**Kick-off: radio-controlled humanoid toy robot with dart launcher**

Our toy buyers want a humanoid robot for children who play indoors, on hard floors and short carpet. It drives about, steps, moves its arms, talks, lights its eyes and fires three darts from its right hand. We plan for 60,000 a year.

What it has to do:

- Stand 390 mm tall and weigh no more than 1.2 kg.
- Travel forwards and backwards at 0.15 m/s or more, turn on the spot, and show a visible stepping gait.
- Stay upright on a level floor in every arm pose, also when it stops or reverses.
- Swing each arm under power from just behind the body to above the horizontal in front. The child sets the other arm joints and the head by hand, and they must hold their pose with the launcher loaded.
- Survive a child who forces an arm or holds the muzzle while the motors run.
- Fire one dart per command, within a second. The child reloads by hand. EN 71-1 and ASTM F963 apply: darts at least 57 mm long. Keep dart energy below 0.08 J.
- Play for 20 minutes per charge at an average of 6.5 W from a 3.7 V supply, and recharge within two hours.
- Have a stop key on the body that a child finds at once. It should also show charging and a flat battery.

What it must fit:

- The 2.4 GHz remote, which is a separate project.
- Ordinary micro USB B charging leads.

The battery must be replaceable by an adult with a screwdriver, out of reach of a child, and no screw may come loose from its cover.

Processes, materials and suppliers are open. Please bring a layout with the numbers behind it, and tell us plainly which targets you miss.

**Design reasoning**

**Stepping without balancing**

The gait decides the layout, so I start there. A true walker has to carry its weight over one foot at a time. With the legs 72 mm apart, 1.2 kg on one foot puts 1.2 × 9.81 × 0.036 = 0.42 N m on the hip, and it needs driven sideways joints at hips and ankles as well as swinging ones. That means at least eight strong actuators and a balance control. I drop it. Instead each foot has a driven wheel, both feet stay on the floor, and the legs swing passively. Both wheels together roll the robot, opposite senses turn it, and pulses in turn push one foot ahead of the other.

Each leg is a parallelogram, so that the foot stays flat: a strut and a rear link, both 161 mm between pins and 20 mm apart. The swing is 10° each way, which moves a foot 161 × sin 10° = 28 mm. A spring centres each leg. Its preload is about 3.1 N (1.56 N/mm × 2 mm), and 3.1 × 20 / 161 gives 0.4 N at the foot, so a light pulse starts a stride.

Free legs could also both lean one way, and the body would lurch at each stop. A rocker between the hips therefore ties the two links: one leg goes back as the other goes forward. With 0.1 mm of play a side at fork and journal, I estimate some 3° of common lean, still to be tested.

Now the footprint. Both arms, about 190 g, move their centre some 85 mm forward when raised, which shifts a 1,025 g robot's centre by 0.19 × 85 / 1.025 = 16 mm. A wheel straight under the leg would then be behind the weight. I put it 21 mm ahead of the shoulders' line, with an idler 50 mm behind that line. A second idler under the toe stands 1.5 mm clear and catches a forward tip after 2.6° (1.5 mm over 33 mm). Standing level, it doesn't touch, so the wheel keeps its load.

All five motors are the same bought 130-size brushed type, 7,000 rpm at 1.2 mN m. In the foot, three 3:1 stages and one of 2.2:1 give 59:1, so 118 rpm on a 32 mm wheel: 0.2 m/s. At about 65% efficiency the wheel gets 0.045 N m, or 2.8 N at the tread.

**Arms that a child can wrench**

The launcher arm is the heavy one: about 120 g at 85 mm, so 0.10 N m when level. Four 3:1 stages and one of 3.7:1 make 300:1, which gives 140°/s and, at 55%, 0.2 N m. That is twice the need.

A child forces the arm back through that train, so the last gear drives through a spring-loaded toothed clutch. I estimate that it slips at 0.26 to 0.36 N m. At 0.36 N m the worst tooth pair is the last fine one: 0.36 / 3.7 / 0.0075 = 13 N on 2.5 mm of face at module 0.5, about 35 MPa with a form factor of 0.3. Acetal yields near 65 MPa.

For the joints set by hand I compare plain friction with toothed discs. A friction disc of 8.4 mm mean radius needs 0.10 / (0.0084 × 0.2) = 60 N just to hold the arm. Vee teeth that rise 0.54 mm in 0.75 mm give 32 N × 8.4 mm × 0.72 = 0.19 N m before friction. The teeth win. Twenty-four of them make clicks of 15°. The elbow has a softer spring, 15 N and so 0.09 N m, since it carries only the forearm: even the whole arm's 120 g at 50 mm would be no more than 0.06 N m. The twist of the arm and the neck use rubber pads on their journals: gravity doesn't turn the neck, and a bent forearm loads the twist with well under the whole arm's 0.10 N m.

**Three darts, one motor**

A release motor for each dart would put 34 g more at about 90 mm from the shoulder, adding 0.03 N m to a load of 0.10. I use one motor that turns the three barrels past a fixed ramp. The ramp trips one latch every 120°, and a leaf switch stops the rotor. At 154:1 the rotor makes 45 rpm, so a shot takes 0.44 s. At 55% it has 0.0012 × 154 × 0.55 = 0.1 N m; what the latches ask of it is to be tested.

The child cocks each spring by pushing its dart in. The spring has 0.525 N/mm and is 10.5 mm compressed when latched, 3 mm at the end of the stroke: 0.5 × 0.525 × (10.5² − 3²) = 27 N mm, or 0.027 J. The dart is 61 mm long, a polypropylene shaft with a soft suction cup moulded over its end to keep it from being pulled off.

**Shells, wires and getting inside**

At 60,000 a year, injection moulding is plain for every plastic piece. Shells, struts and gear cases are ABS, mostly with 1.5 to 1.8 mm walls, and part along one plane, so that nearly all open in a simple two-part mould. Only the neck, knuckles, pelvis, foot covers and ankle brackets need slides. The pelvis's front and back are one piece used twice, and the same knuckle serves shoulders and elbows. Gears, links, detent discs and latches are acetal. The tinted parts and the barrel block are polycarbonate. Tyres are TPE. Leg pins are 4 mm steel, cold-headed.

Energy for the play time is 6.5 W × 0.333 h = 2.17 Wh. A 0.6 Ah cell would hold 3.7 × 0.6 = 2.22 Wh, only 2% more, with nothing for ageing. To lose a fifth with age, the cell needs 2.17 / 3.7 / 0.8 = 0.73 Ah, so I use one of 0.75 Ah. It is 10 mm thick and stands 1.2 mm out of its pocket, into a door 5.8 mm high. Everything running draws 2.5 A and every motor starting 3.9 A. The cell gives 9 A, its protection board is rated at 6 A and its plug at 5 A. The resettable fuse holds 2.5 A, with no margin, and has to ride through a start; that is to be tested. It holds less as the chest warms, so a larger one must replace it, sized to carry 2.5 A warm and still guard the plug. Each motor has a current limit, which also protects the launcher when the muzzle is held.

The main board stands upright in the chest, behind the stop key. Foot leads run down inside the leg shells. A 3.5 mm cable loops freely from each flank to its forearm, with a moulded strain relief at both ends; the left one is an empty sleeve, there to match the right.

Assembly starts with the chest. The inlay and the key's ring are glued in from the front. Then the chest lies on its face while key, board, legs, arms and head go in from behind, and the back closes on ten screws. Leads to the speaker, switch and charging socket have 90 mm to spare, so they are plugged in with the back lying beside the chest. The cell has its own door. Its two M2.5 screws have a waist and a clip that keep them in the door, and their brass nuts are set from inside, so that tightening draws them against a shoulder, not out.

**Against the memo**

The model that follows lacks three changes, which hold up its release: the larger fuse, the rotor's slipping clutch and the wider shut-offs asked for under Tooling.

- Height: met, 390 mm over the crest.
- Mass: met on paper. I planned 950 g; the pieces add up to nearer 1,025 g. To be weighed.
- Speed: met by calculation, 0.2 m/s. Turning and stride: to be tested. Short carpet isn't shown: soles stand 2.5 mm and toe idlers 1.5 mm off the floor. The pile's drag has to be measured against 2.8 N a wheel, and the clearance raised if it is too much.
- Upright on a level floor: standing, I expect it to hold in every pose, with a tipping slope of about 8° at worst. Driving is a weak spot: with both arms forward, a short tap ahead that is reversed at once may topple it. The controller therefore ramps the robot's speed at every start, stop and reversal, at 0.7 m/s², half of 9.81 × tan 8° = 1.4 m/s². A stop from 0.2 m/s then takes 0.3 s, and the ramp may dull the stride. First article to test.
- Powered arm swing: 20° back and 110° forward, met while the elbows are straight. Hanging straight down, the launcher would rest on the thigh at about 18° forward, and the left forearm would have no clearance (78 − 18 against 36 + 24 mm from the middle). The upper arm's spread stop therefore comes one click earlier, 75° below level. There the launcher's rear edge hangs 78 + 85 × cos 75° − 25 × sin 75° = 76 mm from the middle, clear of the thigh's 60. The arms share that piece, so they lose the top click too. With its elbow bent inward an arm can still meet the body and fall short of its swing. The current limit and clutch are there for that, but the poses concerned have to be worked out and put to the buyers.
- Holding a pose: met by calculation at spread and elbow; the rubber pads are to be tested.
- Rough handling: the clutch and detents slip, and the muzzle motor is current-limited. The rotor has no clutch against a hard twist by hand. Its last fine gear yields at 65 × 2.5 × 0.5 × 0.3 × 7.5 × 1.9 = 350 N mm, which a child can exceed, so the drive needs a slipping clutch. To be tested, with the remaining strength cases.
- Darts: length met, 61 mm; energy and time met by calculation, 0.027 J and 0.44 s. The cup grips 10 mm of plain shaft and has yet to pass the standards' pull test; if it fails, the shaft needs a groove there.
- Play time: to be tested. At the 6.5 W average the cell lasts 3.7 × 0.75 / 6.5 = 0.427 h, which is 25.6 minutes new and 20.5 after it has lost a fifth with age. With everything running without a break it is 0.75 / 2.5 = 0.3 h, or 18 minutes.
- Recharge in two hours: to be tested. At 0.28 A the cell would take 0.75 / 0.28 = 2.7 h before the final taper. The charger is therefore set to 0.5 A: 0.75 / 0.5 = 1.5 h, and whether the taper fits the last half hour is to be tested.
- Stop key, remote, micro USB, voice and lit eyes: provided for. A lamp behind the key shows charging and a flat battery. The board's wiring out to its plugs is to be tested.
- Battery access: met. The door opens only with a screwdriver, and the screws' 4.5 mm clips can't pass its 2.9 mm holes.
- Tooling: missed. The launcher halves, pelvis and ankle brackets shut off at only 1 to 1.3° beside their windows. They will wear and flash there, and flash can cut a child: the shut-offs must open to at least 3°, and the room for wider windows has to be worked out.

design.py (build123d, millimetres) builds the pieces and their assembly, and ends with product, the parts list, where each made piece names the folder of its shop programs. Its other words: bodies: what moves as one, the first standing still; joins: how the copies of a body hold; joints: a tree, each at 0 in the pose drawn; stops: copies that meet at the end of a range; loops: pins that close a linkage; couples: gears, screws, belts and cables; followers: pushed along until they touch; rolls: how it runs on the floor; springs: their two ends; cables: drawn only; order: each copy with the way it comes from, and how far; show: about six seconds of the product at work; along: threaded on before the wire is fixed; bends: pressed aside as the other moves; yearly: how many are made in a year; spec: the ratings, loads, sizes and flows of such a product; drives: what moves each axis; tools: tool points with their payload. Part 1 of 4:

FILE: design.py
"""Radio-controlled humanoid toy, 390 mm tall, with a three-dart launcher for its right hand.

Every moulding is drawn with its pull along Z. Shells that part front from back have X to the robot's left, Y up and Z forward;
leg shells and links have X up, Y forward and Z to the left; gear cases have Z along their shafts.
"""

import functools
import math
from bisect import bisect
from collections import defaultdict
from itertools import accumulate

from build123d import *


# Skeleton
HEAD_Z, SHOULDER_Z, HIP_Z, ANKLE_Z = 350, 286, 213, 52
SPREAD_X, UPPER_ARM, LEG_X = 78, 61, 36  # the legs stand upright
LEG = HIP_Z - ANKLE_Z
STRUT_Y, LINK_GAP = -7, 20  # the two pins of each leg's parallelogram
SIDES = {"left": 1, "right": -1}
NECK_RANGE, SPREAD_RANGE, TWIST_RANGE, ELBOW_RANGE, STRIDE = 45, 75, 90, 90, 10  # the spread stops a click short of upright, to keep the launcher off the thigh
SWING_RANGE = (-20, 110)

# Mouldings
WALL, THIN, RIB = 1.8, 1.5, 1.2
DRAFT, PIN_DRAFT, SKIN_DRAFT = 1.0, 0.8, 3.0
PLAY, GLUE, GRIP, LEAD = 0.15, 0.05, 0.03, 0.4  # GRIP: the interference of a pressed face; LEAD: the chamfer at the mouth of a fit
GROOVE_W, GROOVE_DEPTH = 0.8, 0.4  # styling lines
RECESS, PROUD, PEG = 0.8, 0.5, 3.0  # inlays lie in a recess, stand proud of the shell and are glued by their pegs

# Tapping screws 2.6 x 8 and their bosses
PILOT, BOSS, CLEAR, WELL, WELL_TUBE, WELL_FLOOR, SPIGOT = 2.1, 5.5, 2.9, 5.6, 8.4, 1.6, 1.0
WASHER_D, WASHER_BORE, WASHER_T = 8, 2.7, 0.8  # ISO 7093 M2.5

# Journals of knuckles and neck
JOURNAL_D, JOURNAL_L, FLANGE_D, FLANGE_T, LUG_R, LUG_W = 14, 10, 19, 2, 13, 10
JOURNAL_RIB = 2
PAD_L, PAD_W, PAD_T, PAD_PINCH, NECK_SQUEEZE, TWIST_SQUEEZE = 5, 8, 4, 0.25, 0.7, 1.0

# Head, from the ear axis
HEAD_R, CHEEK_X, CHIN_Y = 36.5, 33, -30.5
EAR_R, EAR_H, EAR_BOSS = 17.5, 9.5, WALL + 0.15
CROWN_EDGE = [(41, 3.5), (8, 25.5), (-41, 23)]  # forward, up
CREST = [(12.5, -14, 3), (12.5, 24, 2), (6, 19, 4), (-6, 19, 4), (-12.5, 24, 2), (-12.5, -14, 3)]  # across, forward
CREST_R, CREST_AHEAD, CROWN_LIFT, CROWN_PEG_X = 40, 2, 1, 8
VISOR = [(0, -5.5, 16), (22, -12, 8), (22, 8, 8), (0, 5, 25), (-22, 8, 8), (-22, -12, 8)]
MOUTH = [(0, -28, 5.5), (7.5, -20.5, 3), (6.5, -17.5, 1.5), (0, -18.3, 12), (-6.5, -17.5, 1.5), (-7.5, -20.5, 3)]
EYE_X, EYE_Y, EYE_D, EYE_DOT, EYE_DOT_PITCH = 14, -2, 11, 1.2, 2.3
EYE_BOARD_L, EYE_BOARD_W, EYE_BOARD_Z, EYE_SCREW, EYE_PLUG = 42, 18, 24, (0, 3), (0, -5)
HEAD_SCREWS, HEAD_MEET = [(-18, 19), (18, -19)], 4
NECK_D, NECK_BORE, NECK_SEAT = 23, 9, 28.5  # the collar stands on its seat, above the shoulder axis
CHIN = HEAD_Z - SHOULDER_Z + CHIN_Y

# Torso, from the shoulder axis
TORSO_SIDE = [(14.5, -83), (27.5, -76.5), (38.5, -66), (46.5, -55), (52, -44), (55, -31), (56.2, -16), (56, 0), (54.7, 13), (51.5, 24), (43.5, 30), (31, 31.2), (16, 30.5)]
TORSO_OUTLINE = [(0, -85), *TORSO_SIDE, (0, 30.2), *[(-x, y) for x, y in TORSO_SIDE[::-1]]]
TORSO_MIDDLE, CHEST_DEPTH, CHEST_FULL = (0, -24), 41, 2.9
BACK_DEPTH, BACK_FULL, BACK_FLAT = 42, 3.0, 0.7
BIB = [(0, -17.5, 15), (24, 10, 45), (30.5, 36), (-30.5, 36), (-24, 10, 45)]
CHEST_GROOVE = (36.3, 37.7, 5, 34)  # over each shoulder
BIB_PEGS = [(-11, 3), (11, 3)]
BUTTON_Y, BEZEL_D, BEZEL_SLEEVE, BEZEL_END, BUTTON_D, BUTTON_TRAVEL, BUTTON_PLAY = -33, 23, 14.6, 34, 11, 0.3, 0.5
TORSO_SCREWS = [(s * x, y, meet) for x, y, meet in ((13, 10.5, 18), (42.5, 22.5, -SPIGOT), (50, -20, -SPIGOT), (37.5, -51, 12)) for s in (-1, 1)]  # and where the bosses meet; a pair flanks each shoulder
CABLE_D, CABLE_Y, CABLE_X = 3.5, -43, 51.4
GROMMET_WAIST, GROMMET_D, GROMMET_GAP, GROMMET_LIP, GROMMET_NOTCH = 6, 9.6, 2.6, 2.4, 5.6  # moulded on to the cable, and squeezed between the shells
BOARD_T, BOARD_Z = 1.6, 24
BOARD_OUTLINE = [(27, -66, 3), (31, -58, 2), (31, -38, 2), (17, -38, 2), (17, 5, 2), (-17, 5, 2), (-17, -38, 2), (-31, -38, 2), (-31, -58, 2), (-27, -66, 3)]
BOARD_SCREWS = [(-26.5, -42.5), (26.5, -42.5), (0, 0.5)]
PLUG_ROW = {"switch": -27.6, "cell": -15.5, "right shoulder": -6, "left shoulder": 2.5, "right foot": 10, "left foot": 16, "speaker": 21.8, "charger": 27.6}  # just above the pelvis
PLUGS = {"eyes": (10, 0), "launcher": (-13, -41.5)} | {name: (x, -52) for name, x in PLUG_ROW.items()}
TACT_W, TACT_H, TACT_TOP = 6, 3.5, 5  # 6 x 6 x 5 tact switch
CELL_L, CELL_W, CELL_T, CELL_X, CELL_Y = 37, 25, 10, -3.5, -10.5  # size 102535 with its protection board; it stands out of its pocket into the door
POCKET_L, POCKET_D, DOOR_H, DOOR_SCREWS = 45.2, 8.8, 5.8, [(-27.5, -17), (27.5, -17)]
DOOR_THREAD, DOOR_PITCH, DOOR_SCREW_L, DOOR_THREAD_L, DOOR_WAIST = 2.5, 0.45, 8, 3.2, 1.9  # captive screws: an E-clip on the waist keeps each in the door
CLIP_D, CLIP_T, CLIP_GAP = 4.5, 0.5, 1.6  # DIN 6799 1.9
NUT_D, NUT_H, NUT_DEPTH = 3.5, 4, 3.4  # knurled brass insert nuts M2.5, heat-set into the back from inside, so that a screwdriver can't push them out
CELL_PAD = (30, 20, 4)  # foam in the door, which holds the cell flat and lets it swell
CELL_PLUG, CELL_PLUG_AT, CELL_LEAD = (4.7, 10, 7.9), (19.8, -8.5), (19.6, -19.4)  # the mated plugs lie beside the cell; the hole for the lead
SPEAKER_D, SPEAKER_T, SPEAKER_Y, SPEAKER_TAGS = 36, 5, -47, (14, -52)
SWITCH_AT, SWITCH_BODY, SWITCH_TRAVEL = (-28, -38), (4.4, 9), 2  # miniature slide switch, size SS12D00
TERMINAL_PITCH, TERMINAL_L = 2.5, 3.5  # the pins under switch and socket
SOCKET_AT, SOCKET_BODY, SOCKET_SHELL = (28, -38), (4.4, 9), (2.5, 7.5)  # micro USB B
CLAMP_SCREWS, CLAMP_PAD, CLAMP_SPIGOT = [(-20.5, -36), (20.5, -36)], 3.6, 1.6

# Gears: 10 teeth drive 30 at each stage but the last
FINE, COARSE, PRESSURE_ANGLE, SHIFT, BACKLASH = 0.5, 0.8, 20, 0.3, 0.12
PINION_TEETH, WHEEL_TEETH, CLUTCH_TEETH, AXLE_TEETH, ROTOR_TEETH = 10, 30, 37, 22, 19
SHAFT_D, SHAFT_SEAT, SHAFT_BORE, FACE, TIER = 2, 2.05, 2.1, 2, 2.7
FINE_CENTRES = FINE * (PINION_TEETH + WHEEL_TEETH) / 2
GEAR_L, FINAL_L, FINAL_FACE, OUTPUT_FACE = 2 * TIER - 0.2, 7.5, 2.5, 4
CROWN_BASE, CROWN_ROOT, CROWN_TIP, CROWN_IN, CROWN_OUT, FIRST_TIER = -4.6, -3.2, -2.2, 7.3, 8.3, 1.1  # from the motor's axis
MOTOR_D, MOTOR_FLAT, MOTOR_L, MOTOR_BELL, MOTOR_NOSE, MOTOR_SHAFT = 20, 15, 25, (10, 2), (6, 1.6), 6.5  # size 130
TAG_X, TAG_H, TAG_Z, TAG_RUN, LEAD_HEIGHT = 3, 1.6, 2 - MOTOR_L, 10, 10.5  # the solder tags stand on one flat of the end cap; their leads run off toward the nose
MOTOR_TO_CROWN, PINION_AT, PINION_L = 12, 2.3, 5
CROWN_FLOAT = 0.05  # over its thrust post
CASE_IN = MOTOR_FLAT / 2 + 0.1  # floor of the motor's half of a gear case
LEAF_BASE, LEAF_L, LEAF_T, LEAF_OFFSET, CONTACT_L, CONTACT_GAP = (8, 6, 2.8), 15, 0.2, 2, 7.2, 0.4  # leaf switch
LEAF_SLOT, LEAF_CHEEK_H = 6.15, 2  # its base lies between two cheeks: their gap at the mouth, and their height over the seat

# Shoulder drive, from the output axis
DRIVE_X, DRIVE_ROOF, DRIVE_STEP = 27.5, 15.7, (39, 18)
DRIVE_A, DRIVE_EARS = (11, -24), [(0, 21), (25.4, -20), (-10, -38.8)]
TAB_Y, TAB_W, TAB_T, TAB_SHOULDER, TAB_END = 6, 10, 3.2, 22.5, 26
OUTPUT_D, DRIVE_SQUARE, HOME_FLAT, HOME_LIFT, HOME_SWITCH_X = 10, 7, 6.6, 1.5, -16.6
HOME_FLATS = (-117, -81)  # the cam is low between these bearings: the switch is open below about 35 degrees of swing and shut above
CLUTCH_Z, RETAINER_Z, CLUTCH_SEAT = FIRST_TIER + 2 * TIER + FACE + 1, -2.5, -1
FLATS_END = CLUTCH_Z - 3.6  # of the shaft; beyond them it is round

# Detents and clutches
DETENT_D, DETENT_IN, DETENT_TEETH, DETENT_H, DETENT_T = 20, 7, 24, 0.6, 1.8
SKIRT_IN, SKIRT_L, KEY_W, KEY_PLAY, KEY_GAP = 8.2, 5, 4.8, 0.08, 0.9  # each disc slides on two keys in its skirt, outside its teeth's mean radius, so that it can't lock
POST_D, POST_FLAT = 8, 6
COIL_D, COIL_L = 13, 10

# Arms, from each joint's axis
DRUM_R, DRUM_BORE, DRUM_H, KNUCKLE_L, KNUCKLE_W = 15, 13.1, 11, 21, 22
FORK, PIVOT_MEET = DRUM_H + 0.3, 4
BALL_R, BALL_Z, ARM_W, ARM_FRONT, ARM_BACK = 20, 8, 34, 19, 18
ARM_END, ARM_SCREWS = UPPER_ARM - KNUCKLE_L - 0.2, [(35, -11.7), (35, 11.7)]  # one at each side of the elbow's journal
CAP = [(-25, -24), (-6, -24), (3, -14.5, 8), (26.5, 0, 11), (3, 14.5, 8), (-6, 24), (-25, 24)]
CAP_PEG = (9, 0)
ELBOW_R, ELBOW_H = 17.5, 20
FOREARM = [(8, -13, 13, 17), (19, -15.5, 15.5, 18), (30, -17.5, 17.8, 19), (41, -18, 18.3, 19), (52, -16.5, 17, 18), (63, -14, 13.5, 16)]
WRIST_X, WRIST_SLANT, WRIST_BAND = 56, 22, (3.5, 0.8)
CUFF = [(17, 24), (17, 15, 1), (27, 3, 10), (28.5, -13, 8), (44.5, -13, 8), (57.5, 14, 1), (57.5, 24)]
CUFF_PEGS, CLAW_SCREW, FOREARM_CABLE_X = [(33, 5), (36, -6)], (47.5, -2), 37
CLAW = [(41, -2), (43, -8), (50, -12), (58, -15.5), (65.5, -16.5), (69.5, -13.5), (67.5, -9), (66, -5.5), (69, -3), (73, -5), (75.5, -10), (80, -12.5), (84, -8.5), (83.5, -1), (79, 5), (71.5, 9), (62, 10.5), (52, 9), (44, 5)]
CLAW_LEVELS = [(0, 0), (2.5, 0.2), (4.8, 0.8), (6.6, 1.9), (7.5, 3.2)]  # height, inset

# Launcher, from the elbow's axis; its top is toward -Y
BARREL = [(19.6, 0), (20.2, 19, 3), (24, 25, 5), (70, 26, 9), (76, 20.8, 3), (81.7, 19.5, 2), (82.2, 0)]
NOSE_X, MUZZLE_D, MUZZLE_L = 82, 31, 10
RIDGE, RIDGE_H = [(40.5, -10), (40.5, -27.7, 2), (72, -27.7, 3), (79, -18, 3), (79, -10)], 7.5
KEEL, KEEL_H = [(49, 10), (77, 10), (77, 19, 3), (69, 28.8, 8), (51, 29.3, 3)], 11
HORN_X, HORN_D, HORN_Y = 38.5, 14, -33
PANEL, PANEL_H, NOSE_RING = (29, 66, -17, 17, 5), 0.7, [(78.4, 18), (81.2, 18), (81.1, 20.9, 0.8), (78.7, 21.1, 0.5)]
SIGHT_X, SIGHT_L, SIGHT_W = 64, 10, 6
REAR_SIGHT, REAR_SIGHT_W = [(50.5, -27), (55.5, -32, 1), (58, -27)], 4
LAUNCHER_SCREWS = [(28, -18.7), (29, 16), (54, -21.7), (56, 21.7)]
# Launcher works, from the motor's face along the barrels
WORKS_X, WORKS_R, WORKS_FLAT, WORKS_MOTOR, WORKS_A_R = 42.6, 21.7, 16.5, (0, -3), 11.2
WORKS_TIER, LID_Z, LID_T = 2.7, 18.5, 2.4
WORKS_SCREWS, INDEX_SWITCH_X, INDEX_FLAT = [(-12, -11.7), (1, 11.7)], -14.7, 1.9
ROTOR_JOURNAL, ROTOR_Z = 17, LID_Z + LID_T + 0.2
LATCH_Z, LATCH_H, LATCH_POST, LATCH_PIVOT, LATCH_LIFT = ROTOR_Z + THIN + 0.1, 4.2, 5.3, (8.8, -8.8), 13
LATCH_TAIL, LATCH_COIL_D, LATCH_COIL_R, LATCH_COIL_L, LATCH_NOSE, RAMP_ANGLE = -80, 3, 5, 7.5, 17.5, -20
PLATE_Z = LATCH_Z + LATCH_H + 0.2
DARTS, DART_R, DART_D, DART_BORE, DART_STEM, DART_NECK = 3, 8, 5, 5.4, 3.2, 1.8
JAW = DART_R + DART_NECK / 2 + 0.05
BARB_LEAD = (DART_STEM - DART_NECK) / 2
CHAMBER_D, DART_COIL_D, DART_COIL_L, PLUNGER_L, STROKE = 6.8, 5.8, 6.5, 2, 7.5
PLUNGER_Z = PLATE_Z + THIN + DART_COIL_L
CHAMBER_END = PLUNGER_Z + PLUNGER_L + STROKE
MUZZLE_Z = NOSE_X + MUZZLE_L - WORKS_X
DART_TIP, CUP_D, CUP_L, CUP_SLEEVE = 127 - WORKS_X, 11.5, 16, 7  # 61 from barb to rim: EN 71-1 and ASTM F963 ask 57 of a suction dart

# Pelvis, from the hip axis
PELVIS_Y, PELVIS_H, HIP_R, PELVIS_FLOOR = STRUT_Y + LINK_GAP / 2, 21, 16, -11
HIP_WALL, HIP_RECESS = 2.8, 1  # the face of each hip housing carries its outer cheek
PELVIS_SCREW, PELVIS_MOUNT, HIP_LEAD = (5.5, -3.4), (14, 2), 22
MOUNT_SPIGOT, HIP_KEY_L, HIP_KEYS = 1.5, 2.5, [(21.4, 23.4, -3.2, 0.6), (48.6, 50.3, -6, 0)]  # spigots into the torso, and shear keys between the halves
HIP_CABLE_X, HIP_CABLE_WALL, HIP_COLLAR_D = 17.7, -5, 6  # the mock cable between the hips is a moulding, with a collar on each side of the wall
HIP_CABLE = [(-HIP_CABLE_X, -2.4), (-HIP_CABLE_X, -8.6, 3), (0, -16, 34), (HIP_CABLE_X, -8.6, 3), (HIP_CABLE_X, -2.4)]
ROCKER_Y, ROCKER_T, ROCKER_NOSE, ROCKER_FORK, ROCKER_COLLAR = 9.5, 3, 2.5, 11.6, 0.3
ROCKER_BORE, ROCKER_SLOT, ROCKER_PLAY, FINGER_ROOT = 5.3, 4.5, 0.1, 6
ROCKER_PIN, FINGER_D = ROCKER_BORE - 2 * ROCKER_PLAY, ROCKER_SLOT - 2 * ROCKER_PLAY
PIN_D, PIN_L, PIN_HEAD, PIN_KNURL, PIN_BORE, PIN_SEAT = 4, 35, (6, 1), 2.4, 4.2, 3.97

# Legs, from the ankle axis
STRUT_W, ANKLE_W, KNEE_W, STRUT_FRONT, STRUT_BACK = 24, 29.4, 30, 9, 8
KNEE, LUG_FROM, LUG_DEPTH = (76, 91), 146, 6
LINK_W, LINK_T, WING_AT, WING_L, WING_SPAN, BUTTRESS_L = 10, 3.6, 84, 7, 16, 13  # the link's wings meet the strut's buttresses at each end of the stride
LINK_KEEL = 6  # from the link's middle toward the strut
LINK_SHIFT = LINK_GAP * math.sin(math.radians(STRIDE))
STRUT_SCREWS, THIGH_SCREWS, SHIN_SCREWS, SHELL_MEET = (12, 88, 140), (101, 128), (30, 72), 5
PLATE_BOSSES, PLATE_SEAT = {"Thigh plate": 114.5, "Shin plate": 62, "Ankle guard": 24}, 5.2
LEG_COIL_D, LEG_COIL_AT, LEG_COIL_L, LEG_COIL_Z, COIL_LUG = 7, 34, 24, -11.8, 3
THIGH = [(88, -25.5, 14, 17.5), (104, -27, 16.5, 21.2), (120, -29, 18, 23.7), (136, -29, 18.5, 24), (152, -28, 18, 19.5)]
THIGH_SIDE = [(91.5, -35), (143, -35), (147, -6, 20), (147, 11, 4), (151, 20), (151, 25), (91, 25), (92.5, 0, 40)]
THIGH_PLATE = [(0, 93, 11.5), (18.5, 133, 40), (19.5, 155), (-19.5, 155), (-18.5, 133, 40)]
SHIN = [(-4, -27, 15, 21.8), (14, -27, 15.5, 22.6), (32, -27, 15, 21), (50, -29, 15.5, 20), (68, -31, 17.5, 22), (87, -27, 17.5, 21.6)]
SHIN_SIDE = [(17, -35), (84, -35), (85.5, 0, 30), (85, 25), (17, 25), (16.5, 11, 3), (-2.5, 5, 3), (-2.5, -12, 4), (17, -22, 4)]
SHIN_PLATE = [(8, 36, 6), (19.5, 88), (-19.5, 88), (-8, 36, 6)]
SHIN_ARCH = [(19, 10), (12, 26.5, 14), (0, 31, 14), (-12, 26.5, 14), (-19, 10)]
LEG_FULL, THIGH_BAND, SHIN_CREASE = 3.2, 96.5, 70

# Feet, from the floor under the leg; X is outward
FOOT_OUTLINE = [(14, -65, 60), (55, -52, 9), (51, 59, 26), (-26, 59, 9), (-26, -52, 9)]
VAULT = [(60, 14.5), (30, 35.5, 45), (-5, 35.5, 35), (-30, 22)]  # across, up
HEEL, TOE_AXIS = [(66, 10), (47, 30, 18), (-27, 41)], (-18, -31)  # back, up
TOE_GROOVES = [(-3.7, -2.3, -54, -38), (30.3, 31.7, -54, -38), (13.6, 14.4, -58, -31), (-3, 31, -39.2, -38.4)]  # across and back, from and to
INSTEP_TAB = (11.5, 16.5, -30.6, -29.2, 33, 38.5)
SOLE_Z, FOOT_EDGE = (2.5, 4.3), 4
TOE_PORT = (-17, 9.5, 5.5)  # across, up, diameter
BRACKET = [(20, -18.3, 27.5, -28.5, 27), (34, -18.1, 27.2, -28.2, 26.7), (43, -17.9, 20, -19, 23)]
BRACKET_SCREWS, FOOT_SCREWS, FOOT_MEET = [(-12.9, -36.3), (24.5, -33), (20, 31.5)], [(-4, -48), (45, -38), (41, 36), (-18.6, 40)], 9
CHEEK, FOOT_LEAD = (15, 17.7), (10.2, 6)
# Each foot stands on two points, its drive wheel and its heel's idler. The idler carries enough of the weight to keep the robot from swivelling,
# so that one wheel running ahead of the other swings the legs against their springs: pulsed in turn, the wheels make it stride.
WHEEL_D, RIM_D, WHEEL_W, WHEEL_AT, AXLE_AF, AXLE_L = 32, 27, 8, (15, -21), 3, 31
TYRE_GRIP = 0.3  # the tyre is stretched over its rim
IDLER_D, IDLER_W, IDLER_PIN, TOE_LIFT = 10, 6, 18, 1.5  # the toe's idler stands clear by more than all plays together, and only catches a tip forward
IDLERS = [(15, -54, IDLER_D / 2 + TOE_LIFT), (22, 50, IDLER_D / 2)]
FOOT_DRIVE_X, FOOT_ROOF, FOOT_B_ANGLE, FOOT_EARS, HUB_D = -2, 13, 62, [(12.3, 8.4), (-27, 18.8)], 6


def polar(r, angle, about=(0, 0)):
    return about[0] + r * math.cos(math.radians(angle)), about[1] + r * math.sin(math.radians(angle))


def bearing(a, b):
    return math.degrees(math.atan2(b[1] - a[1], b[0] - a[0]))


def meeting(a, ra, b, rb):
    """The point ra from a and rb from b, to the left of the line from a to b."""
    d = math.dist(a, b)
    return polar(ra, bearing(a, b) + math.degrees(math.acos((ra * ra + d * d - rb * rb) / (2 * ra * d))), a)


def coarse_centres(teeth):
    return COARSE * (PINION_TEETH + teeth) / 2


def slope(angle):
    return math.tan(math.radians(angle))


# Each gear train has two shafts, A and B, on which its gears stand in turn
DRIVE_B = meeting((0, 0), coarse_centres(CLUTCH_TEETH), DRIVE_A, FINE_CENTRES)
FOOT_A = (-coarse_centres(AXLE_TEETH), 0)
FOOT_B = polar(FINE_CENTRES, FOOT_B_ANGLE, FOOT_A)
WORKS_A = meeting((0, 0), WORKS_A_R, WORKS_MOTOR, FINE_CENTRES)
WORKS_B = meeting((0, 0), coarse_centres(ROTOR_TEETH), WORKS_A, FINE_CENTRES)
STAGE = WHEEL_TEETH / PINION_TEETH


# Features


def join(*solids):
    add(list(solids))


def cut(*solids):
    add(list(solids), mode=Mode.SUBTRACT)


def keep(solid):
    add(solid, mode=Mode.INTERSECT)


def outline(corners, grow=0.0):
    """A closed wire through corners (x, y) or (x, y, radius), anticlockwise, moved outward by grow."""
    points, ends, edges = [Vector(c[0], c[1]) for c in corners], [], []
    for k, corner in enumerate(corners):
        a, b = (points[k] - points[k - 1]).normalized(), (points[(k + 1) % len(points)] - points[k]).normalized()
        turn = math.atan2(a.cross(b).Z, a.dot(b))
        out = Vector(a.Y + b.Y, -a.X - b.X).normalized()
        tip = points[k] + out * (grow / math.cos(turn / 2))
        r = max(corner[2] + grow * math.copysign(1, turn), 0.3) if len(corner) > 2 else 0
        run = r * abs(math.tan(turn / 2))
        ends.append((tip - a * run, tip - out * math.copysign(r / math.cos(turn / 2) - r, turn), tip + b * run, r))
    for k, (start, middle, end, r) in enumerate(ends):
        edges.append(Edge.make_line(ends[k - 1][2], start))
        edges += [Edge.make_three_point_arc(start, middle, end)] if r else []
    return Wire(edges)


def both_sides(corners):
    return [*corners, *[(-x, *rest) for x, *rest in corners[::-1]]]


def box_corners(x0, x1, y0, y1, r=0):
    (x0, x1), (y0, y1) = sorted((x0, x1)), sorted((y0, y1))
    return [(x, y, r) if r else (x, y) for x, y in ((x0, y0), (x1, y0), (x1, y1), (x0, y1))]


def belt(circles, grow=0.0):
    """The wire that a belt takes round circles (x, y, radius), anticlockwise."""
    ways = [bearing(a, b) - math.degrees(math.acos((a[2] - b[2]) / math.dist(a[:2], b[:2]))) for a, b in zip(circles, circles[1:] + circles[:1])]
    edges = []
    for k, c in enumerate(circles):
        first, sweep, after = ways[k - 1], (ways[k] - ways[k - 1]) % 360, circles[(k + 1) % len(circles)]
        edges.append(Edge.make_three_point_arc(*[polar(c[2] + grow, first + sweep * f, c) for f in (0, 0.5, 1)]))
        edges.append(Edge.make_line(polar(c[2] + grow, ways[k], c), polar(after[2] + grow, ways[k], after)))
    return Wire(edges)


def curve(points, grow=0.0, z=0.0, size=1.0, about=(0, 0)):
    """A closed spline through points, anticlockwise, moved outward by grow, then scaled about a point."""
    ring, middle = [Vector(p) for p in points], Vector(about)
    ways = [(p - a).normalized() + (b - p).normalized() for a, p, b in zip(ring[-1:] + ring, ring, ring[1:] + ring[:1])]
    moved = [middle + (p + Vector(w.Y, -w.X).normalized() * grow - middle) * size + Vector(0, 0, z) for p, w in zip(ring, ways)]
    return Wire([Edge.make_spline(moved, periodic=True, parameters=[0, *accumulate((b - a).length for a, b in zip(ring, ring[1:] + ring[:1]))])])


def plate(wire, root, tip, draft=DRAFT):
    """An outline that stands on the height root and tapers to the height tip."""
    face = Face(wire).translate((0, 0, root))
    face = face if face.normal_at().Z * (tip - root) > 0 else -face
    return Solid.extrude_taper(face, (0, 0, tip - root), draft) if draft else Solid.extrude(face, (0, 0, tip - root))


def block(x0, x1, y0, y1, root, tip, r=0, draft=DRAFT):
    return plate(outline(box_corners(x0, x1, y0, y1, r)), root, tip, draft)


def rib(x0, x1, y0, y1, root, tip, r=0):
    """A drafted block that has these sizes at its tip."""
    return plate(outline(box_corners(x0, x1, y0, y1, r), abs(tip - root) * slope(PIN_DRAFT)), root, tip, PIN_DRAFT)


def post(x, y, d, root, tip, draft=PIN_DRAFT):
    """A drafted pin, d across at its tip."""
    h = abs(tip - root)
    return Solid.make_cone(d / 2 + h * slope(draft), d / 2, h, Plane((x, y, root), x_dir=(1, 0, 0), z_dir=(0, 0, tip - root)))


def pin(x, y, d, z0, z1):
    return Solid.make_cylinder(d / 2, abs(z1 - z0), Plane((x, y, min(z0, z1))))


def rod(start, end, d):
    """A round that lies across the pull."""
    way = Vector(end) - Vector(start)
    return Solid.make_cylinder(d / 2, way.length, Plane(start, x_dir=Vector(0, 0, 1).cross(way), z_dir=way))


def ring(x, y, d, bore, root, tip):
    """A drafted tube, d by bore at its tip."""
    return post(x, y, d, root, tip).cut(post(x, y, bore - 2 * abs(tip - root) * slope(PIN_DRAFT), tip, root))


def turned(profile):
    """A solid of revolution about Z from corners (r, z) or (r, z, radius)."""
    return Solid.revolve(Plane.XZ * Face(outline(profile)), 360, Axis.Z)


def lathed(profile):
    """The same about X, from corners (x, r)."""
    return Solid.revolve(Face(outline(profile)), 360, Axis.X)


def collar(x0, x1, d):
    """A disc about X whose faces are drafted both ways from the parting."""
    return rod((x0 - 1, 0, 0), (x1 + 1, 0, 0), d) & block(x0, x1, -d, d, 0, d, draft=PIN_DRAFT).fuse(block(x0, x1, -d, d, 0, -d, draft=PIN_DRAFT))


def half_space(side, z=0.0):
    return block(-300, 300, -300, 300, z, z + side * 300, draft=0)


def lying(corners, length=200):
    """A prism along X through corners (y, z), or through an arc of three points and two corners."""
    return Solid.extrude(Plane.YZ.offset(-length / 2) * Face(corners if isinstance(corners, Wire) else outline(corners)), (length, 0, 0))


def rounded(solid, radius, side=1):
    """The solid with the edges of its top (or bottom) face rounded."""
    return solid.fillet(radius, solid.faces().sort_by(Axis.Z)[-(side > 0)].edges())


def quadrant(a, b, n, steps, until=0.0):
    """Points (size, rise) at even steps up a superellipse of fullness n, a wide and b high, that leans in by the skin's draft."""
    lean = slope(SKIN_DRAFT) * b / a
    rises = [1 - (1 - k / 600) ** 3 for k in range(601)]
    fine = [p for p in (((1 - lean * r) * (1 - r ** n) ** (1 / n), r) for r in rises) if p[0] > until]
    fine.append((until, fine[-1][1]))
    run = [0, *accumulate(math.hypot(a * (q[0] - p[0]), b * (q[1] - p[1])) for p, q in zip(fine, fine[1:]))]
    spots = [(min(bisect(run, s), len(run) - 1), s) for s in (run[-1] * k / steps for k in range(steps + 1))]
    points = [[p + (q - p) * (s - run[i - 1]) / (run[i] - run[i - 1]) for p, q in zip(fine[i - 1], fine[i])] for i, s in spots]
    return [(size, rise / fine[-1][1]) for size, rise in points]


def dome(points, about, height, n, wall=0.0, top=0.15):
    """A skin that rises from a closed spline to a flat top, "top" times its size; with wall, the room under it."""
    radius = sum(math.dist(p, about) for p in points) / len(points)
    high = height - math.copysign(1, height) * wall
    return Solid.make_loft([curve(points, -wall, high * rise, size, about) for size, rise in quadrant(radius, abs(height), n, 10, top)])


def limb(rows, n, sides, wall=0.0):
    """A skin along X through rows (x, y0, y1, height), above the parting, below it or both; with wall, the room in it."""
    sections = []
    for x, y0, y1, high in rows:
        middle, half = (y0 + y1) / 2, (y1 - y0) / 2 - wall
        arch = quadrant((y1 - y0) / 2, high, n, 6)
        arch += [(-size, rise) for size, rise in arch[-2::-1]]
        edges = [Edge.make_spline([(x, middle + half * size, side * (high - wall) * rise) for size, rise in arch], parameters=list(range(len(arch)))) for side in sides]
        sections.append(Wire(edges if len(sides) > 1 else [*edges, Edge.make_line((x, middle - half, 0), (x, middle + half, 0))]))
    return Solid.make_loft(sections)


def hollow(room, side, *features):
    """Takes the room out of a half shell and leaves its bosses and ribs standing, those that cross the parting too."""
    cut(room.cut(*features) if features else room)
    past = [f & half_space(-side) for f in features if min(side * f.bounding_box().min.Z, side * f.bounding_box().max.Z) < -0.01]
    if past:
        join(*past)


def lead_in(x, y, d, z, way, size=LEAD):
    """The chamfer at the mouth of a bore d, which runs up (1) or down (-1) from the face at z."""
    return Solid.make_cone(d / 2 + size + 0.02, d / 2 - 0.1, size + 0.12, Plane((x, y, z - way * 0.02), x_dir=(1, 0, 0), z_dir=(0, 0, way)))


def through_hole(x, y, d, z0, z1):
    """A bore from z0 up to z1 with a lead-in at each end."""
    return pin(x, y, d, z0, z1).fuse(lead_in(x, y, d, z0, 1, 0.3), lead_in(x, y, d, z1, -1, 0.3))


def blind_hole(x, y, d, mouth, floor):
    """A blind bore with a lead-in."""
    return pin(x, y, d, mouth, floor).fuse(lead_in(x, y, d, mouth, math.copysign(1, floor - mouth)))


def boss(x, y, root, tip):
    """A screw boss with its pilot hole."""
    return ring(x, y, BOSS, PILOT, root, tip)


def well(x, y, root, meet, draft=PIN_DRAFT):
    """The tube that takes a screw's head down to the boss, and fits over the boss's end."""
    return post(x, y, WELL_TUBE, root, meet + math.copysign(SPIGOT, meet - root), draft)


def well_holes(x, y, root, meet, spigot=True):
    way = math.copysign(1, meet - root)
    holes = [post(x, y, WELL, root, meet - way * WELL_FLOOR), pin(x, y, CLEAR, meet - way * 2, meet + way * 0.5)]
    return holes + [blind_hole(x, y, BOSS + 2 * PLAY, meet + way * SPIGOT, meet)] * spigot


def window(corners, low, high, grow=0.0):
    """The prism of an inlay's outline, which widens toward the outside."""
    return plate(outline(corners, grow + (high - low) * slope(PIN_DRAFT) / 2), high, low, PIN_DRAFT)


def inlay(skin, corners, low, high, pegs=()):
    """A cover for the recess of that outline, with its pegs (x, y, tip)."""
    join(window(corners, low, high, -PLAY) & skin(-PROUD))
    under = skin(RECESS - 2 * GLUE)
    cut(under.cut(*[post(x, y, PEG, high, tip) for x, y, tip in pegs]) if pegs else under)


def recess(skin, corners, low, high):
    return window(corners, low, high).cut(skin(RECESS))


def groove(skin, box, low, high):
    return window(box_corners(*box), low, high).cut(skin(GROOVE_DEPTH))


def peg_socket(x, y, tip, high):
    return post(x, y, PEG + 2 * RIB + 0.2, high, tip)


def peg_hole(x, y, tip, high):
    return post(x, y, PEG + 2 * GLUE, high, tip - 0.2)


def involute(module, teeth, shift, addendum=1.0):
    """The outline of a spur gear with a tooth on the X axis."""
    pitch, angle = module * teeth / 2, math.radians(PRESSURE_ANGLE)
    base, root, tip = pitch * math.cos(angle), pitch + module * (shift - 1.25), pitch + module * (shift + addendum)
    inv = lambda a: math.tan(a) - a
    thickness = module * (math.pi / 2 + 2 * shift * math.tan(angle)) - BACKLASH / 2
    half = lambda r: math.degrees(thickness / 2 / pitch + inv(angle) - inv(math.acos(min(base / r, 1))))
    low, edges = max(base, root), []
    for at in (360 * k / teeth for k in range(teeth)):
        flank = lambda way: [polar(r, at + way * half(r)) for r in (low, 0.6 * low + 0.4 * tip, tip)]
        edges += [Edge.make_three_point_arc(*flank(-1)), Edge.make_line(flank(-1)[2], flank(1)[2]), Edge.make_three_point_arc(*flank(1)[::-1])]
        gap = [polar(low, at + half(low)), polar(root, at + half(low)), polar(root, at + 360 / teeth - half(low)), polar(low, at + 360 / teeth - half(low))]
        edges += [Edge.make_line(a, b) for a, b in zip(gap, gap[1:]) if math.dist(a, b) > 1e-6]
    return Wire(edges)


def wheel_teeth(module, teeth, z0, z1):
    return plate(involute(module, teeth, -SHIFT), z0, z1, 0)


def pinion_teeth(module, z0, z1, addendum=0.8):
    return plate(involute(module, PINION_TEETH, SHIFT, addendum), z0, z1, 0)


def face_teeth(count, inner, outer, sections, phase=0):
    """Teeth that stand on a face, between two radii; sections gives a tooth's corners (across, z) at a radius."""
    tooth = Solid.make_loft([Wire.make_polygon([(r, y, z) for y, z in sections(r)]) for r in (inner, outer)], ruled=True)
    return [tooth.rotate(Axis.Z, (k + phase) * 360 / count) for k in range(count)]


def detent_teeth(z, way, phase=0):
    """The ring of vee teeth of a detent or clutch, on the face at z."""
    def sections(r):
        half = r * math.tan(math.pi / DETENT_TEETH)
        tip = z + way * DETENT_H * (0.88 - 0.2) / (0.88 - 0.12)
        return [(-0.88 * half, z), (0.88 * half, z), (0.2 * half, tip), (-0.2 * half, tip)]
    return face_teeth(DETENT_TEETH, DETENT_IN, DETENT_D / 2 - 0.3, sections, phase)


def double_d(root, tip, grow=0.0):
    """The two-flatted, tapered end of a shoulder shaft, full size at its root."""
    return plate(Wire.make_circle(POST_D / 2 + grow), root, tip, PIN_DRAFT) & block(-POST_D, POST_D, -POST_FLAT / 2 - grow, POST_FLAT / 2 + grow, root, tip, draft=PIN_DRAFT)


def journal():
    """Journal, flange and stop lug along -X from a shoulder at the origin."""
    end = -JOURNAL_L - FLANGE_T
    shaft = lathed([(0.5, 0), (0.5, JOURNAL_D / 2), (-JOURNAL_L, JOURNAL_D / 2), (-JOURNAL_L - 0.05, FLANGE_D / 2), (end + 0.2, FLANGE_D / 2), (end, 0)])
    return [shaft, *[block(end + 0.25, -JOURNAL_L - 0.1, JOURNAL_D / 2, LUG_R, 0, s * LUG_W / 2, draft=PIN_DRAFT) for s in (1, -1)]]


def journal_rib(root, half=LUG_R + 0.5):
    """The half bearing next to a journal's flange."""
    return rib(-JOURNAL_L + 0.35, -JOURNAL_L + 0.35 + JOURNAL_RIB, -half, half, root, 0)


def journal_bore():
    return rod((-JOURNAL_L - 1, 0, 0), (1, 0, 0), JOURNAL_D + 2 * PLAY)


def pad_seat(root, squeeze):
    """Two ribs that carry a friction pad under a journal, and two lips that pinch it, so that it stays when the shell is turned over."""
    floor, lip = squeeze - JOURNAL_D / 2 - PAD_T, PAD_W / 2 - PAD_PINCH
    walls = [rib(-JOURNAL_L + 1, -1, s * lip, s * (lip + RIB), root, -JOURNAL_D / 2) for s in (1, -1)]
    return [*walls, *[rib(x, x + 1.8, -lip - 0.5, lip + 0.5, root, floor) for x in (-JOURNAL_L + 1.7, -JOURNAL_L / 2)]]


def tube(d, bore, length):
    with BuildPart() as part:
        with BuildSketch():
            Circle(d / 2)
            Circle(bore / 2, mode=Mode.SUBTRACT)
        extrude(amount=length)
    return part.part


# Head


def ball(r, side):
    """Half of a ball about the origin, on that side of the parting."""
    arc = Edge.make_three_point_arc((r, 0), polar(r, 45 * side), (0, side * r))
    return Solid.revolve(Plane.XZ * Face(Wire([arc, Edge.make_line((0, side * r), (0, 0)), Edge.make_line((0, 0), (r, 0))])), 360, Axis.Z).rotate(Axis.Z, -90)


def head_skin(wall, side=1):
    """A ball with flats for the ears and the neck."""
    return ball(HEAD_R - wall, side) & block(-CHEEK_X + wall, CHEEK_X - wall, CHIN_Y + wall, 50, 0, side * 50)


def head_openings(side):
    ears = [rod((s * (CHEEK_X - 3), 0, 0), (s * (CHEEK_X + 1), 0, 0), BOSS + 2 * PLAY) for s in (1, -1)]
    crown = [rod((s * CROWN_PEG_X, HEAD_R - 5, 0), (s * CROWN_PEG_X, HEAD_R + 1, 0), PEG + 0.2) for s in (1, -1)]
    w = JOURNAL_D / 2 + PLAY
    return [*ears, *crown, rib(-w, w, CHIN_Y - 1, CHIN_Y + 3, 0, side * w)]


def make_face():
    with BuildPart() as part:
        join(head_skin(0))
        hollow(head_skin(WALL), 1, *[boss(x, y, HEAD_R, HEAD_MEET) for x, y in HEAD_SCREWS], boss(*EYE_SCREW, HEAD_R, EYE_BOARD_Z),
               *[ring(s * EYE_X, EYE_Y, EYE_D + 2 * RIB + 0.4, EYE_D + 0.4, HEAD_R, EYE_BOARD_Z) for s in (1, -1)])  # light tubes
        cut(recess(head_skin, VISOR, 15, 40), recess(head_skin, MOUTH, 15, 40))
        cut(*[pin(s * EYE_X, EYE_Y, EYE_D - 1, EYE_BOARD_Z, 40) for s in (1, -1)], *head_openings(1))
    return part.part


def make_head_back():
    with BuildPart() as part:
        join(head_skin(0, -1))
        hollow(head_skin(WALL, -1), -1, *[well(x, y, -HEAD_R, HEAD_MEET) for x, y in HEAD_SCREWS])
        cut(*head_openings(-1), *[h for x, y in HEAD_SCREWS for h in well_holes(x, y, -40, HEAD_MEET)])
    return part.part


def face_lens(corners):
    with BuildPart() as part:
        join(window(corners, 15, 40, -PLAY) & ball(HEAD_R + 0.35, 1))
        cut(ball(HEAD_R - RECESS + GLUE, 1))
    return part.part


def make_visor():
    """Each eye shines through a patch of dimples."""
    dots = [(0, 0), *[polar(k * EYE_DOT_PITCH, a / k) for k in (1, 2) for a in range(0, 360 * k, 60)]]
    floor = ball(HEAD_R, 1)
    with BuildPart() as part:
        add(face_lens(VISOR))
        cut(*[post(s * EYE_X + x, EYE_Y + y, EYE_DOT, 40, 25).cut(floor) for s in (1, -1) for x, y in dots])
    return part.part


def make_mouth():
    return face_lens(MOUTH)


def make_crown():
    """Z is up and Y forward."""
    crest = plate(outline(CREST, 3), 27, 42, 12) & rod((-30, CREST_AHEAD, 0), (30, CREST_AHEAD, 0), 2 * CREST_R)
    front, _, back = CROWN_EDGE
    under = Wire([Edge.make_three_point_arc(*CROWN_EDGE), *Wire.make_polygon([back, (back[0], -5), (front[0], -5), front], close=False).edges()])
    with BuildPart() as part:
        join(Pos(0, 0, CROWN_LIFT) * ball(HEAD_R + THIN, 1), crest)
        cut(ball(HEAD_R + 0.1, 1).fuse(plate(outline(CREST, 0.8), 20, 42, 4) & rod((-30, CREST_AHEAD, 0), (30, CREST_AHEAD, 0), 2 * CREST_R - 4.4)).cut(*[post(s * CROWN_PEG_X, 0, PEG, 42, HEAD_R - 4) for s in (1, -1)]))
        cut(lying(under))
    return part.part


@functools.cache
def make_ear():
    """A lens with a ring of dimples, and a boss that is buttoned into the side of the head."""
    sphere = (EAR_R ** 2 + (EAR_H - 1) ** 2) / (2 * (EAR_H - 1))
    lens = lambda wall: (Pos(0, 0, EAR_H - sphere) * ball(sphere - wall, 1)) & pin(0, 0, 2 * (EAR_R - wall), 0, EAR_H)
    with BuildPart() as part:
        join(lens(0))
        hollow(lens(THIN), 1, boss(0, 0, EAR_H, -EAR_BOSS))
        cut(*[post(*polar(8, a), 1.6, EAR_H, EAR_H - 1.9) for a in range(0, 360, 45)])
    return part.part


def neck_blank():
    """Along X from the collar's seat: journal below; above it the collar, a square waist for the head, and a flange."""
    chin = CHIN - NECK_SEAT
    top, w = chin + WALL + 0.3, JOURNAL_D / 2
    with BuildPart() as part:
        join(collar(0, chin - 0.1, NECK_D), *journal())
        join(*[block(chin - 1, top + 1, -w, w, 0, s * w) for s in (1, -1)])
        join(collar(top, top + 2, FLANGE_D + 2))
    return part.part


def neck_core():
    return lathed([(-40, 0), (-40, NECK_BORE / 2 + 0.4), (10, NECK_BORE / 2 - 0.15), (10, 0)])


def make_neck():
    with BuildPart() as part:
        add(neck_blank())
        cut(neck_core())
    return part.part


def make_eye_board():
    with BuildPart() as part:
        with BuildSketch():
            RectangleRounded(EYE_BOARD_L, EYE_BOARD_W, 4)
            with Locations((EYE_SCREW[0], EYE_SCREW[1] - EYE_Y)):
                Circle(CLEAR / 2, mode=Mode.SUBTRACT)
        extrude(amount=BOARD_T)
    return part.part


# Torso

ON_NECK = Pos(0, NECK_SEAT) * Rot(0, 0, 90)
ON_SHOULDER = {s: Pos(s * (SPREAD_X - KNUCKLE_L), 0) * Rot(0, 0, 90 - 90 * s) for s in (1, -1)}
ON_FLANK = {s: Pos(s * CABLE_X, CABLE_Y) * Rot(0, 0, 90 - 90 * s - 18 * s) for s in (1, -1)}
BACK_IN = WALL - BACK_DEPTH
MOUNTS = [(s * PELVIS_MOUNT[0], HIP_Z - SHOULDER_Z + PELVIS_MOUNT[1]) for s in (1, -1)]
BACK_SCREWS = TORSO_SCREWS + [(x, y, -PELVIS_Y - PELVIS_H - MOUNT_SPIGOT) for x, y in MOUNTS]


@functools.cache
def chest_skin(wall):
    return dome(TORSO_OUTLINE, TORSO_MIDDLE, CHEST_DEPTH, CHEST_FULL, wall)


def back_skin(wall):
    return dome(TORSO_OUTLINE, TORSO_MIDDLE, -BACK_DEPTH, BACK_FULL, wall, BACK_FLAT)


def swing_stops(s, side):
    """The rib that the lug of a shoulder's knuckle meets: flat on at the rear end of its swing, with its corner at the front end."""
    x0, x1, root = -JOURNAL_L - FLANGE_T + 0.4, -JOURNAL_L + 0.8, side * 45
    if side == s:
        lug = Rot(-side * SWING_RANGE[0], 0, 0) * block(-20, 0, 0, 20, -side * LUG_W, side * LUG_W / 2, draft=0)
        return rib(x0, x1, 6.3, LUG_R - 1, root, side * 7.5).cut(lug)
    y, z = polar(math.hypot(LUG_R, LUG_W / 2), SWING_RANGE[1] + bearing((0, 0), (LUG_R, LUG_W / 2)))
    return rib(x0, x1, -LUG_R - 0.5, y - (z - 6) * slope(PIN_DRAFT), root, side * 6)


def torso_ribs(side):
    """Bearings and stops of neck and shoulders, and the sockets that hold the shoulder drives."""
    root, mouth = side * 45, side * TAB_SHOULDER
    lug = Rot(side * NECK_RANGE, 0, 0) * block(-20, 0, 0, 20, -side * LUG_W, side * LUG_W / 2, draft=0)
    ribs = [ON_NECK * journal_rib(root), ON_NECK * rib(-1.7, 5, -NECK_D / 2 - 1.5, NECK_D / 2 + 1.5, root, 0),
            ON_NECK * rib(-JOURNAL_L - FLANGE_T + 0.3, -JOURNAL_L + 0.6, -1.5, 6, root, side * (FLANGE_D / 2 + 0.3)).cut(lug)]
    for s in (1, -1):
        tab = lambda grow: outline(box_corners(s * DRIVE_X - TAB_T / 2, s * DRIVE_X + TAB_T / 2, TAB_Y - TAB_W / 2, TAB_Y + TAB_W / 2), grow)
        socket = plate(tab(1.7), root, mouth + side * 0.1, PIN_DRAFT).cut(plate(tab(PLAY), mouth, root, PIN_DRAFT), plate(tab(PLAY + 0.1 + LEAD), mouth, mouth + side, 45))
        ribs += [ON_SHOULDER[s] * journal_rib(root), ON_SHOULDER[s] * swing_stops(s, side), socket]
    return ribs


def torso_openings(side):
    floor = HIP_Z - SHOULDER_Z + HIP_R + 0.2
    hips = block(-60, 60, -90, floor, 0, -PELVIS_Y + side * PELVIS_H + 0.2 * (side > 0))
    seat = ON_NECK * (rod((-1, 0, 0), (8, 0, 0), NECK_D + 0.4) & block(-0.05, 9, -20, 20, 0, side * 20, draft=PIN_DRAFT))
    return [hips, seat, ON_NECK * journal_bore(), *[ON_SHOULDER[s] * journal_bore() for s in (1, -1)],
            *[ON_FLANK[s] * rod((-4, 0, 0), (4, 0, 0), GROMMET_NOTCH) for s in (1, -1)]]


def shoulder_collars(side):
    """The shoulders' thrust faces, on the flanks."""
    return [ON_SHOULDER[s] * (lathed([(-2.5, 0), (-2.5, 10), (-0.35, 9.5), (-0.2, 0)]) & half_space(side)) for s in (1, -1)]


BIB_PEG_TIP, MOUNT_TIP = 30, PELVIS_H - PELVIS_Y + 0.25

def make_chest():
    x0, x1, y0, y1 = CHEST_GROOVE
    with BuildPart() as part:
        join(chest_skin(0))
        cut(recess(chest_skin, BIB, -1, 45), *[groove(chest_skin, (s * x0, s * x1, y0, y1), 2, 45) for s in (1, -1)])
        join(*shoulder_collars(1))
        hollow(chest_skin(WALL), 1, *torso_ribs(1), *[boss(x, y, 45, meet) for x, y, meet in TORSO_SCREWS], *[boss(x, y, 45, BOARD_Z) for x, y in BOARD_SCREWS],
               *[ring(x, y, WELL_TUBE, BOSS + 2 * PLAY, 45, MOUNT_TIP).cut(lead_in(x, y, BOSS + 2 * PLAY, MOUNT_TIP, 1)) for x, y in MOUNTS], *[peg_socket(x, y, BIB_PEG_TIP, 45) for x, y in BIB_PEGS], post(0, BUTTON_Y, BEZEL_SLEEVE + 2 * THIN, 45, BEZEL_END + 1))
        cut(*torso_openings(1), *[peg_hole(x, y, BIB_PEG_TIP, 45) for x, y in BIB_PEGS],
            pin(0, BUTTON_Y, BEZEL_D + 2 * PLAY, CHEST_DEPTH - RECESS, 45), post(0, BUTTON_Y, BEZEL_SLEEVE + 2 * GLUE, 45, BEZEL_END))
    return part.part


def make_back():
    x, y = POCKET_L / 2, CELL_W / 2 + 0.6
    pocket_floor, fence = POCKET_D - BACK_DEPTH, CELL_X + CELL_L / 2 + 0.6
    seats = [(at, w / 2 + PLAY, l / 2 + PLAY) for at, (w, l) in ((SWITCH_AT, SWITCH_BODY), (SOCKET_AT, SOCKET_BODY))]
    port, nut = [size / 2 + PLAY for size in SOCKET_SHELL], NUT_DEPTH - BACK_DEPTH
    with BuildPart() as part:
        join(back_skin(0), *shoulder_collars(-1))
        hollow(back_skin(WALL), -1, *torso_ribs(-1), *[ON_NECK * r for r in pad_seat(-45, NECK_SQUEEZE)], *[well(x, y, -45, meet) for x, y, meet in BACK_SCREWS],
               rib(-x - THIN, x + THIN, CELL_Y - y - THIN, CELL_Y + y + THIN, -45, pocket_floor + THIN, 3), *[post(x, y, WELL_TUBE, -45, nut + NUT_H) for x, y in DOOR_SCREWS],
               ring(0, SPEAKER_Y, SPEAKER_D + 2 * (RIB + PLAY), SPEAKER_D + 2 * PLAY, -45, BACK_IN + 2.5), *[boss(x, y, -45, BACK_IN + SPEAKER_T + CLAMP_SPIGOT) for x, y in CLAMP_SCREWS],
               *[rib(a - w - RIB, a + w + RIB, b - l - RIB, b + l + RIB, -45, BACK_IN + 2.5).cut(block(a - w, a + w, b - l, b + l, -45, 0, draft=0)) for (a, b), w, l in seats])
        cut(*torso_openings(-1))
        cut(*[h for x, y, meet in BACK_SCREWS for h in well_holes(x, y, -45, meet)],
            rib(-x, x, CELL_Y - y, CELL_Y + y, -45, pocket_floor, 1.5).cut(rib(fence, fence + RIB, CELL_Y - y - 1, CELL_Y + 5, pocket_floor + 1, 1 - BACK_DEPTH)),  # cell pocket
            Pos(*CELL_LEAD) * block(-2.6, 2.6, -4.1, 4.1, pocket_floor - 0.01, pocket_floor + 3, 1, 0),
            *[Pos(*at) * h for at in DOOR_SCREWS for h in (pin(0, 0, CLEAR, -45, nut), pin(0, 0, CLIP_D + 0.7, -45, CLIP_T + 0.2 - BACK_DEPTH), blind_hole(0, 0, NUT_D, nut + NUT_H, nut))],
            *[block(-w, w, SPEAKER_Y + k * 4 - 0.8, SPEAKER_Y + k * 4 + 0.8, -45, BACK_IN + 1, 0.7, 0) for k, w in zip(range(-3, 4), (6, 11, 13, 14, 13, 11, 6))],  # speaker slots
            block(SWITCH_AT[0] - 1.2, SWITCH_AT[0] + 1.2, SWITCH_AT[1] - 1.2, SWITCH_AT[1] + 1.2 + SWITCH_TRAVEL, -45, BACK_IN + 1, draft=0),
            Pos(*SOCKET_AT) * block(-port[0], port[0], -port[1], port[1], -45, BACK_IN + 1, 0.8, 0))
    return part.part


def make_chest_inlay():
    with BuildPart() as part:
        inlay(chest_skin, BIB, -1, 45, [(x, y, BIB_PEG_TIP) for x, y in BIB_PEGS])
        cut(ON_NECK * rod((-8, 0, 0), (8, 0, 0), NECK_D + 0.5))
    return part.part


def make_bezel():
    seat, bore = CHEST_DEPTH - RECESS + GLUE, BUTTON_D / 2 + PLAY
    with BuildPart() as part:
        join(turned([(bore, BEZEL_END), (BEZEL_SLEEVE / 2, BEZEL_END), (BEZEL_SLEEVE / 2 + 0.07, seat), (BEZEL_D / 2, seat), (BEZEL_D / 2 - 0.1, seat + 2.4, 1.2), (bore + 0.1, seat + 1.5)]))
    return part.part


def make_button():
    """A cap with a flange behind the bezel, and a stem that reaches the tact switch."""
    r, top, flange = BUTTON_D / 2, CHEST_DEPTH + 1.6, BEZEL_END - BUTTON_PLAY
    with BuildPart() as part:
        join(turned([(0, top), (0, top - THIN), (r - 1.35, top - THIN), (r - 1.2, flange - 1.2), (r + 1.2, flange - 1.2), (r + 1.2, flange), (r, flange), (r - 0.1, top, 1)]))
        join(post(0, 0, 3, top - 1, BOARD_Z + TACT_TOP))
    return part.part


def make_cell_door():
    x, y = DOOR_SCREWS[1][0] + 6, CELL_W / 2 + 3
    holes = [(a, b - CELL_Y) for a, b in DOOR_SCREWS]
    with BuildPart() as part:
        join(rounded(block(-x, x, -y, y, 0, DOOR_H, 5, 3), 1.2))
        hollow(block(-x + THIN, x - THIN, -y + THIN, y - THIN, 0, DOOR_H - THIN, 3.5, 3), 1, *[post(a, b, WELL_TUBE + 1.2, DOOR_H, 0) for a, b in holes])
        cut(*[h for a, b in holes for h in (post(a, b, WELL, DOOR_H + 1, WELL_FLOOR), pin(a, b, CLEAR, WELL_FLOOR, -1))])
    return part.part


def make_cell_pad():
    with BuildPart() as part:
        with BuildSketch():
            Rectangle(*CELL_PAD[:2])
        extrude(amount=CELL_PAD[2])
    return part.part


def make_speaker_clamp():
    """A bar over the speaker, with a slotted pad for the pins of the switch and one for those of the charging socket."""
    (x, y), bar, slot = SOCKET_AT, CLAMP_SCREWS[0][1], TERMINAL_PITCH + 1
    half = [(4, SPEAKER_Y - 3, 2), (6, bar - 3.5, 2), (x - 3.5, bar - 3.5, 0.5), (x - 3.5, y - 5.5, 1), (x + 3, y - 5.5, 1), (x + 3, bar + 3.5, 1)]
    with BuildPart() as part:
        join(plate(outline(both_sides(half)), 0, 2))
        join(*[post(a, b, WELL_TUBE, 0, CLAMP_PAD) for a, b in CLAMP_SCREWS])
        cut(*[h for a, b in CLAMP_SCREWS for h in (pin(a, b, CLEAR, -1, 5), blind_hole(a, b, BOSS + 2 * PLAY, 0, CLAMP_SPIGOT))],
            *[block(a - 1.1, a + 1.1, b - slot, b + slot, -1, 3, 0.8, 0) for a, b in (SWITCH_AT, SOCKET_AT)])
    return part.part


def make_main_board():
    """Z is toward the robot's back."""
    with BuildPart() as part:
        with BuildSketch():
            add(Face(outline(BOARD_OUTLINE)))
            with Locations(*BOARD_SCREWS):
                Circle(CLEAR / 2, mode=Mode.SUBTRACT)
        extrude(amount=BOARD_T)
    return part.part


# Pelvis

PELVIS = both_sides([(10.5, PELVIS_FLOOR + 1.2, 3), (13.3, HIP_CABLE_WALL, 0.5), (20.9, HIP_CABLE_WALL), (21, PELVIS_FLOOR), (LEG_X + HIP_R - 2.2, PELVIS_FLOOR, 1), (LEG_X + HIP_R, -4, 10), (LEG_X + HIP_R, HIP_R, HIP_R - 0.5)])


def pelvis_blank():
    """Front and back are the same piece: two hip housings and the bridge that holds the rocker."""
    slot, (sx, sy) = STRUT_W / 2 + 0.3, PELVIS_SCREW
    mounts = [(s * PELVIS_MOUNT[0], PELVIS_MOUNT[1]) for s in (1, -1)]
    with BuildPart() as part:
        join(rounded(plate(outline(PELVIS), 0, PELVIS_H), 0.7), *[pin(x, y, BOSS, PELVIS_H - 1, PELVIS_H + MOUNT_SPIGOT) for x, y in mounts])
        hollow(plate(outline(PELVIS, -WALL), 0, PELVIS_H - WALL), 1, boss(sx, sy, PELVIS_H, 0), Pos(-sx, sy) * Rot(0, 0, -90) * well(0, 0, PELVIS_H, 0), *[post(x, y, BOSS, PELVIS_H, PELVIS_H - 7) for x, y in mounts],
               *[rib(s * (LEG_X + a), s * (LEG_X + b), -12, 4.5, PELVIS_H, 0) for s in (1, -1) for a, b in ((-slot - 2.4, -slot + 0.2), (slot - 0.2, HIP_R))],
               *[rib(s * (LEG_X - slot - 1), s * (LEG_X + HIP_R), -12, HIP_R, PELVIS_H, PELVIS_H - HIP_WALL) for s in (1, -1)],
               rib(-sx - 3, -sx + 1.5, sy - 6, sy - 3.2, PELVIS_H, 0), rib(-6, 6, ROCKER_Y - ROCKER_T / 2 - 2, ROCKER_Y - ROCKER_T / 2 - 0.3, PELVIS_H, 0))
        cut(*[rib(s * (LEG_X - slot + 0.1), s * (LEG_X + slot - 0.1), -13, 5, 0, PELVIS_H - HIP_WALL) for s in (1, -1)],
            *[plate(belt([(s * LEG_X, -12, 11.5), (s * LEG_X, 0, 11.5)]), PELVIS_H + 1, PELVIS_H - HIP_RECESS, 5) for s in (1, -1)],
            *well_holes(-sx, sy, PELVIS_H + 1, 0), *[pin(x, y, PILOT, PELVIS_H - 5.7, PELVIS_H + MOUNT_SPIGOT) for x, y in mounts],
            rod((0, 4, 0), (0, HIP_R + 1, 0), ROCKER_BORE), *[rod((s * HIP_LEAD, 10, 0), (s * HIP_LEAD, HIP_R + 1, 0), 7) for s in (1, -1)],  # rocker's bearings, ways for the foot leads
            *[rod((s * HIP_CABLE_X, HIP_CABLE_WALL - 1, 0), (s * HIP_CABLE_X, 0, 0), CABLE_D + 0.1) for s in (1, -1)])
        join(*[block(*key, 0, -HIP_KEY_L) for key in HIP_KEYS])
        cut(*[block(-x1 - 0.3, -x0 + 0.3, y0 - 0.1, y1 + 0.1, 0, HIP_KEY_L + 0.2) for x0, x1, y0, y1 in HIP_KEYS])
    return part.part


def pelvis_cores():
    return [rod((s * (LEG_X - HIP_R - 1), 0, LINK_GAP / 2), (s * 90, 0, LINK_GAP / 2), PIN_SEAT) for s in (1, -1)]


@functools.cache
def make_pelvis_half():
    with BuildPart() as part:
        add(pelvis_blank())
        cut(*pelvis_cores())
    return part.part
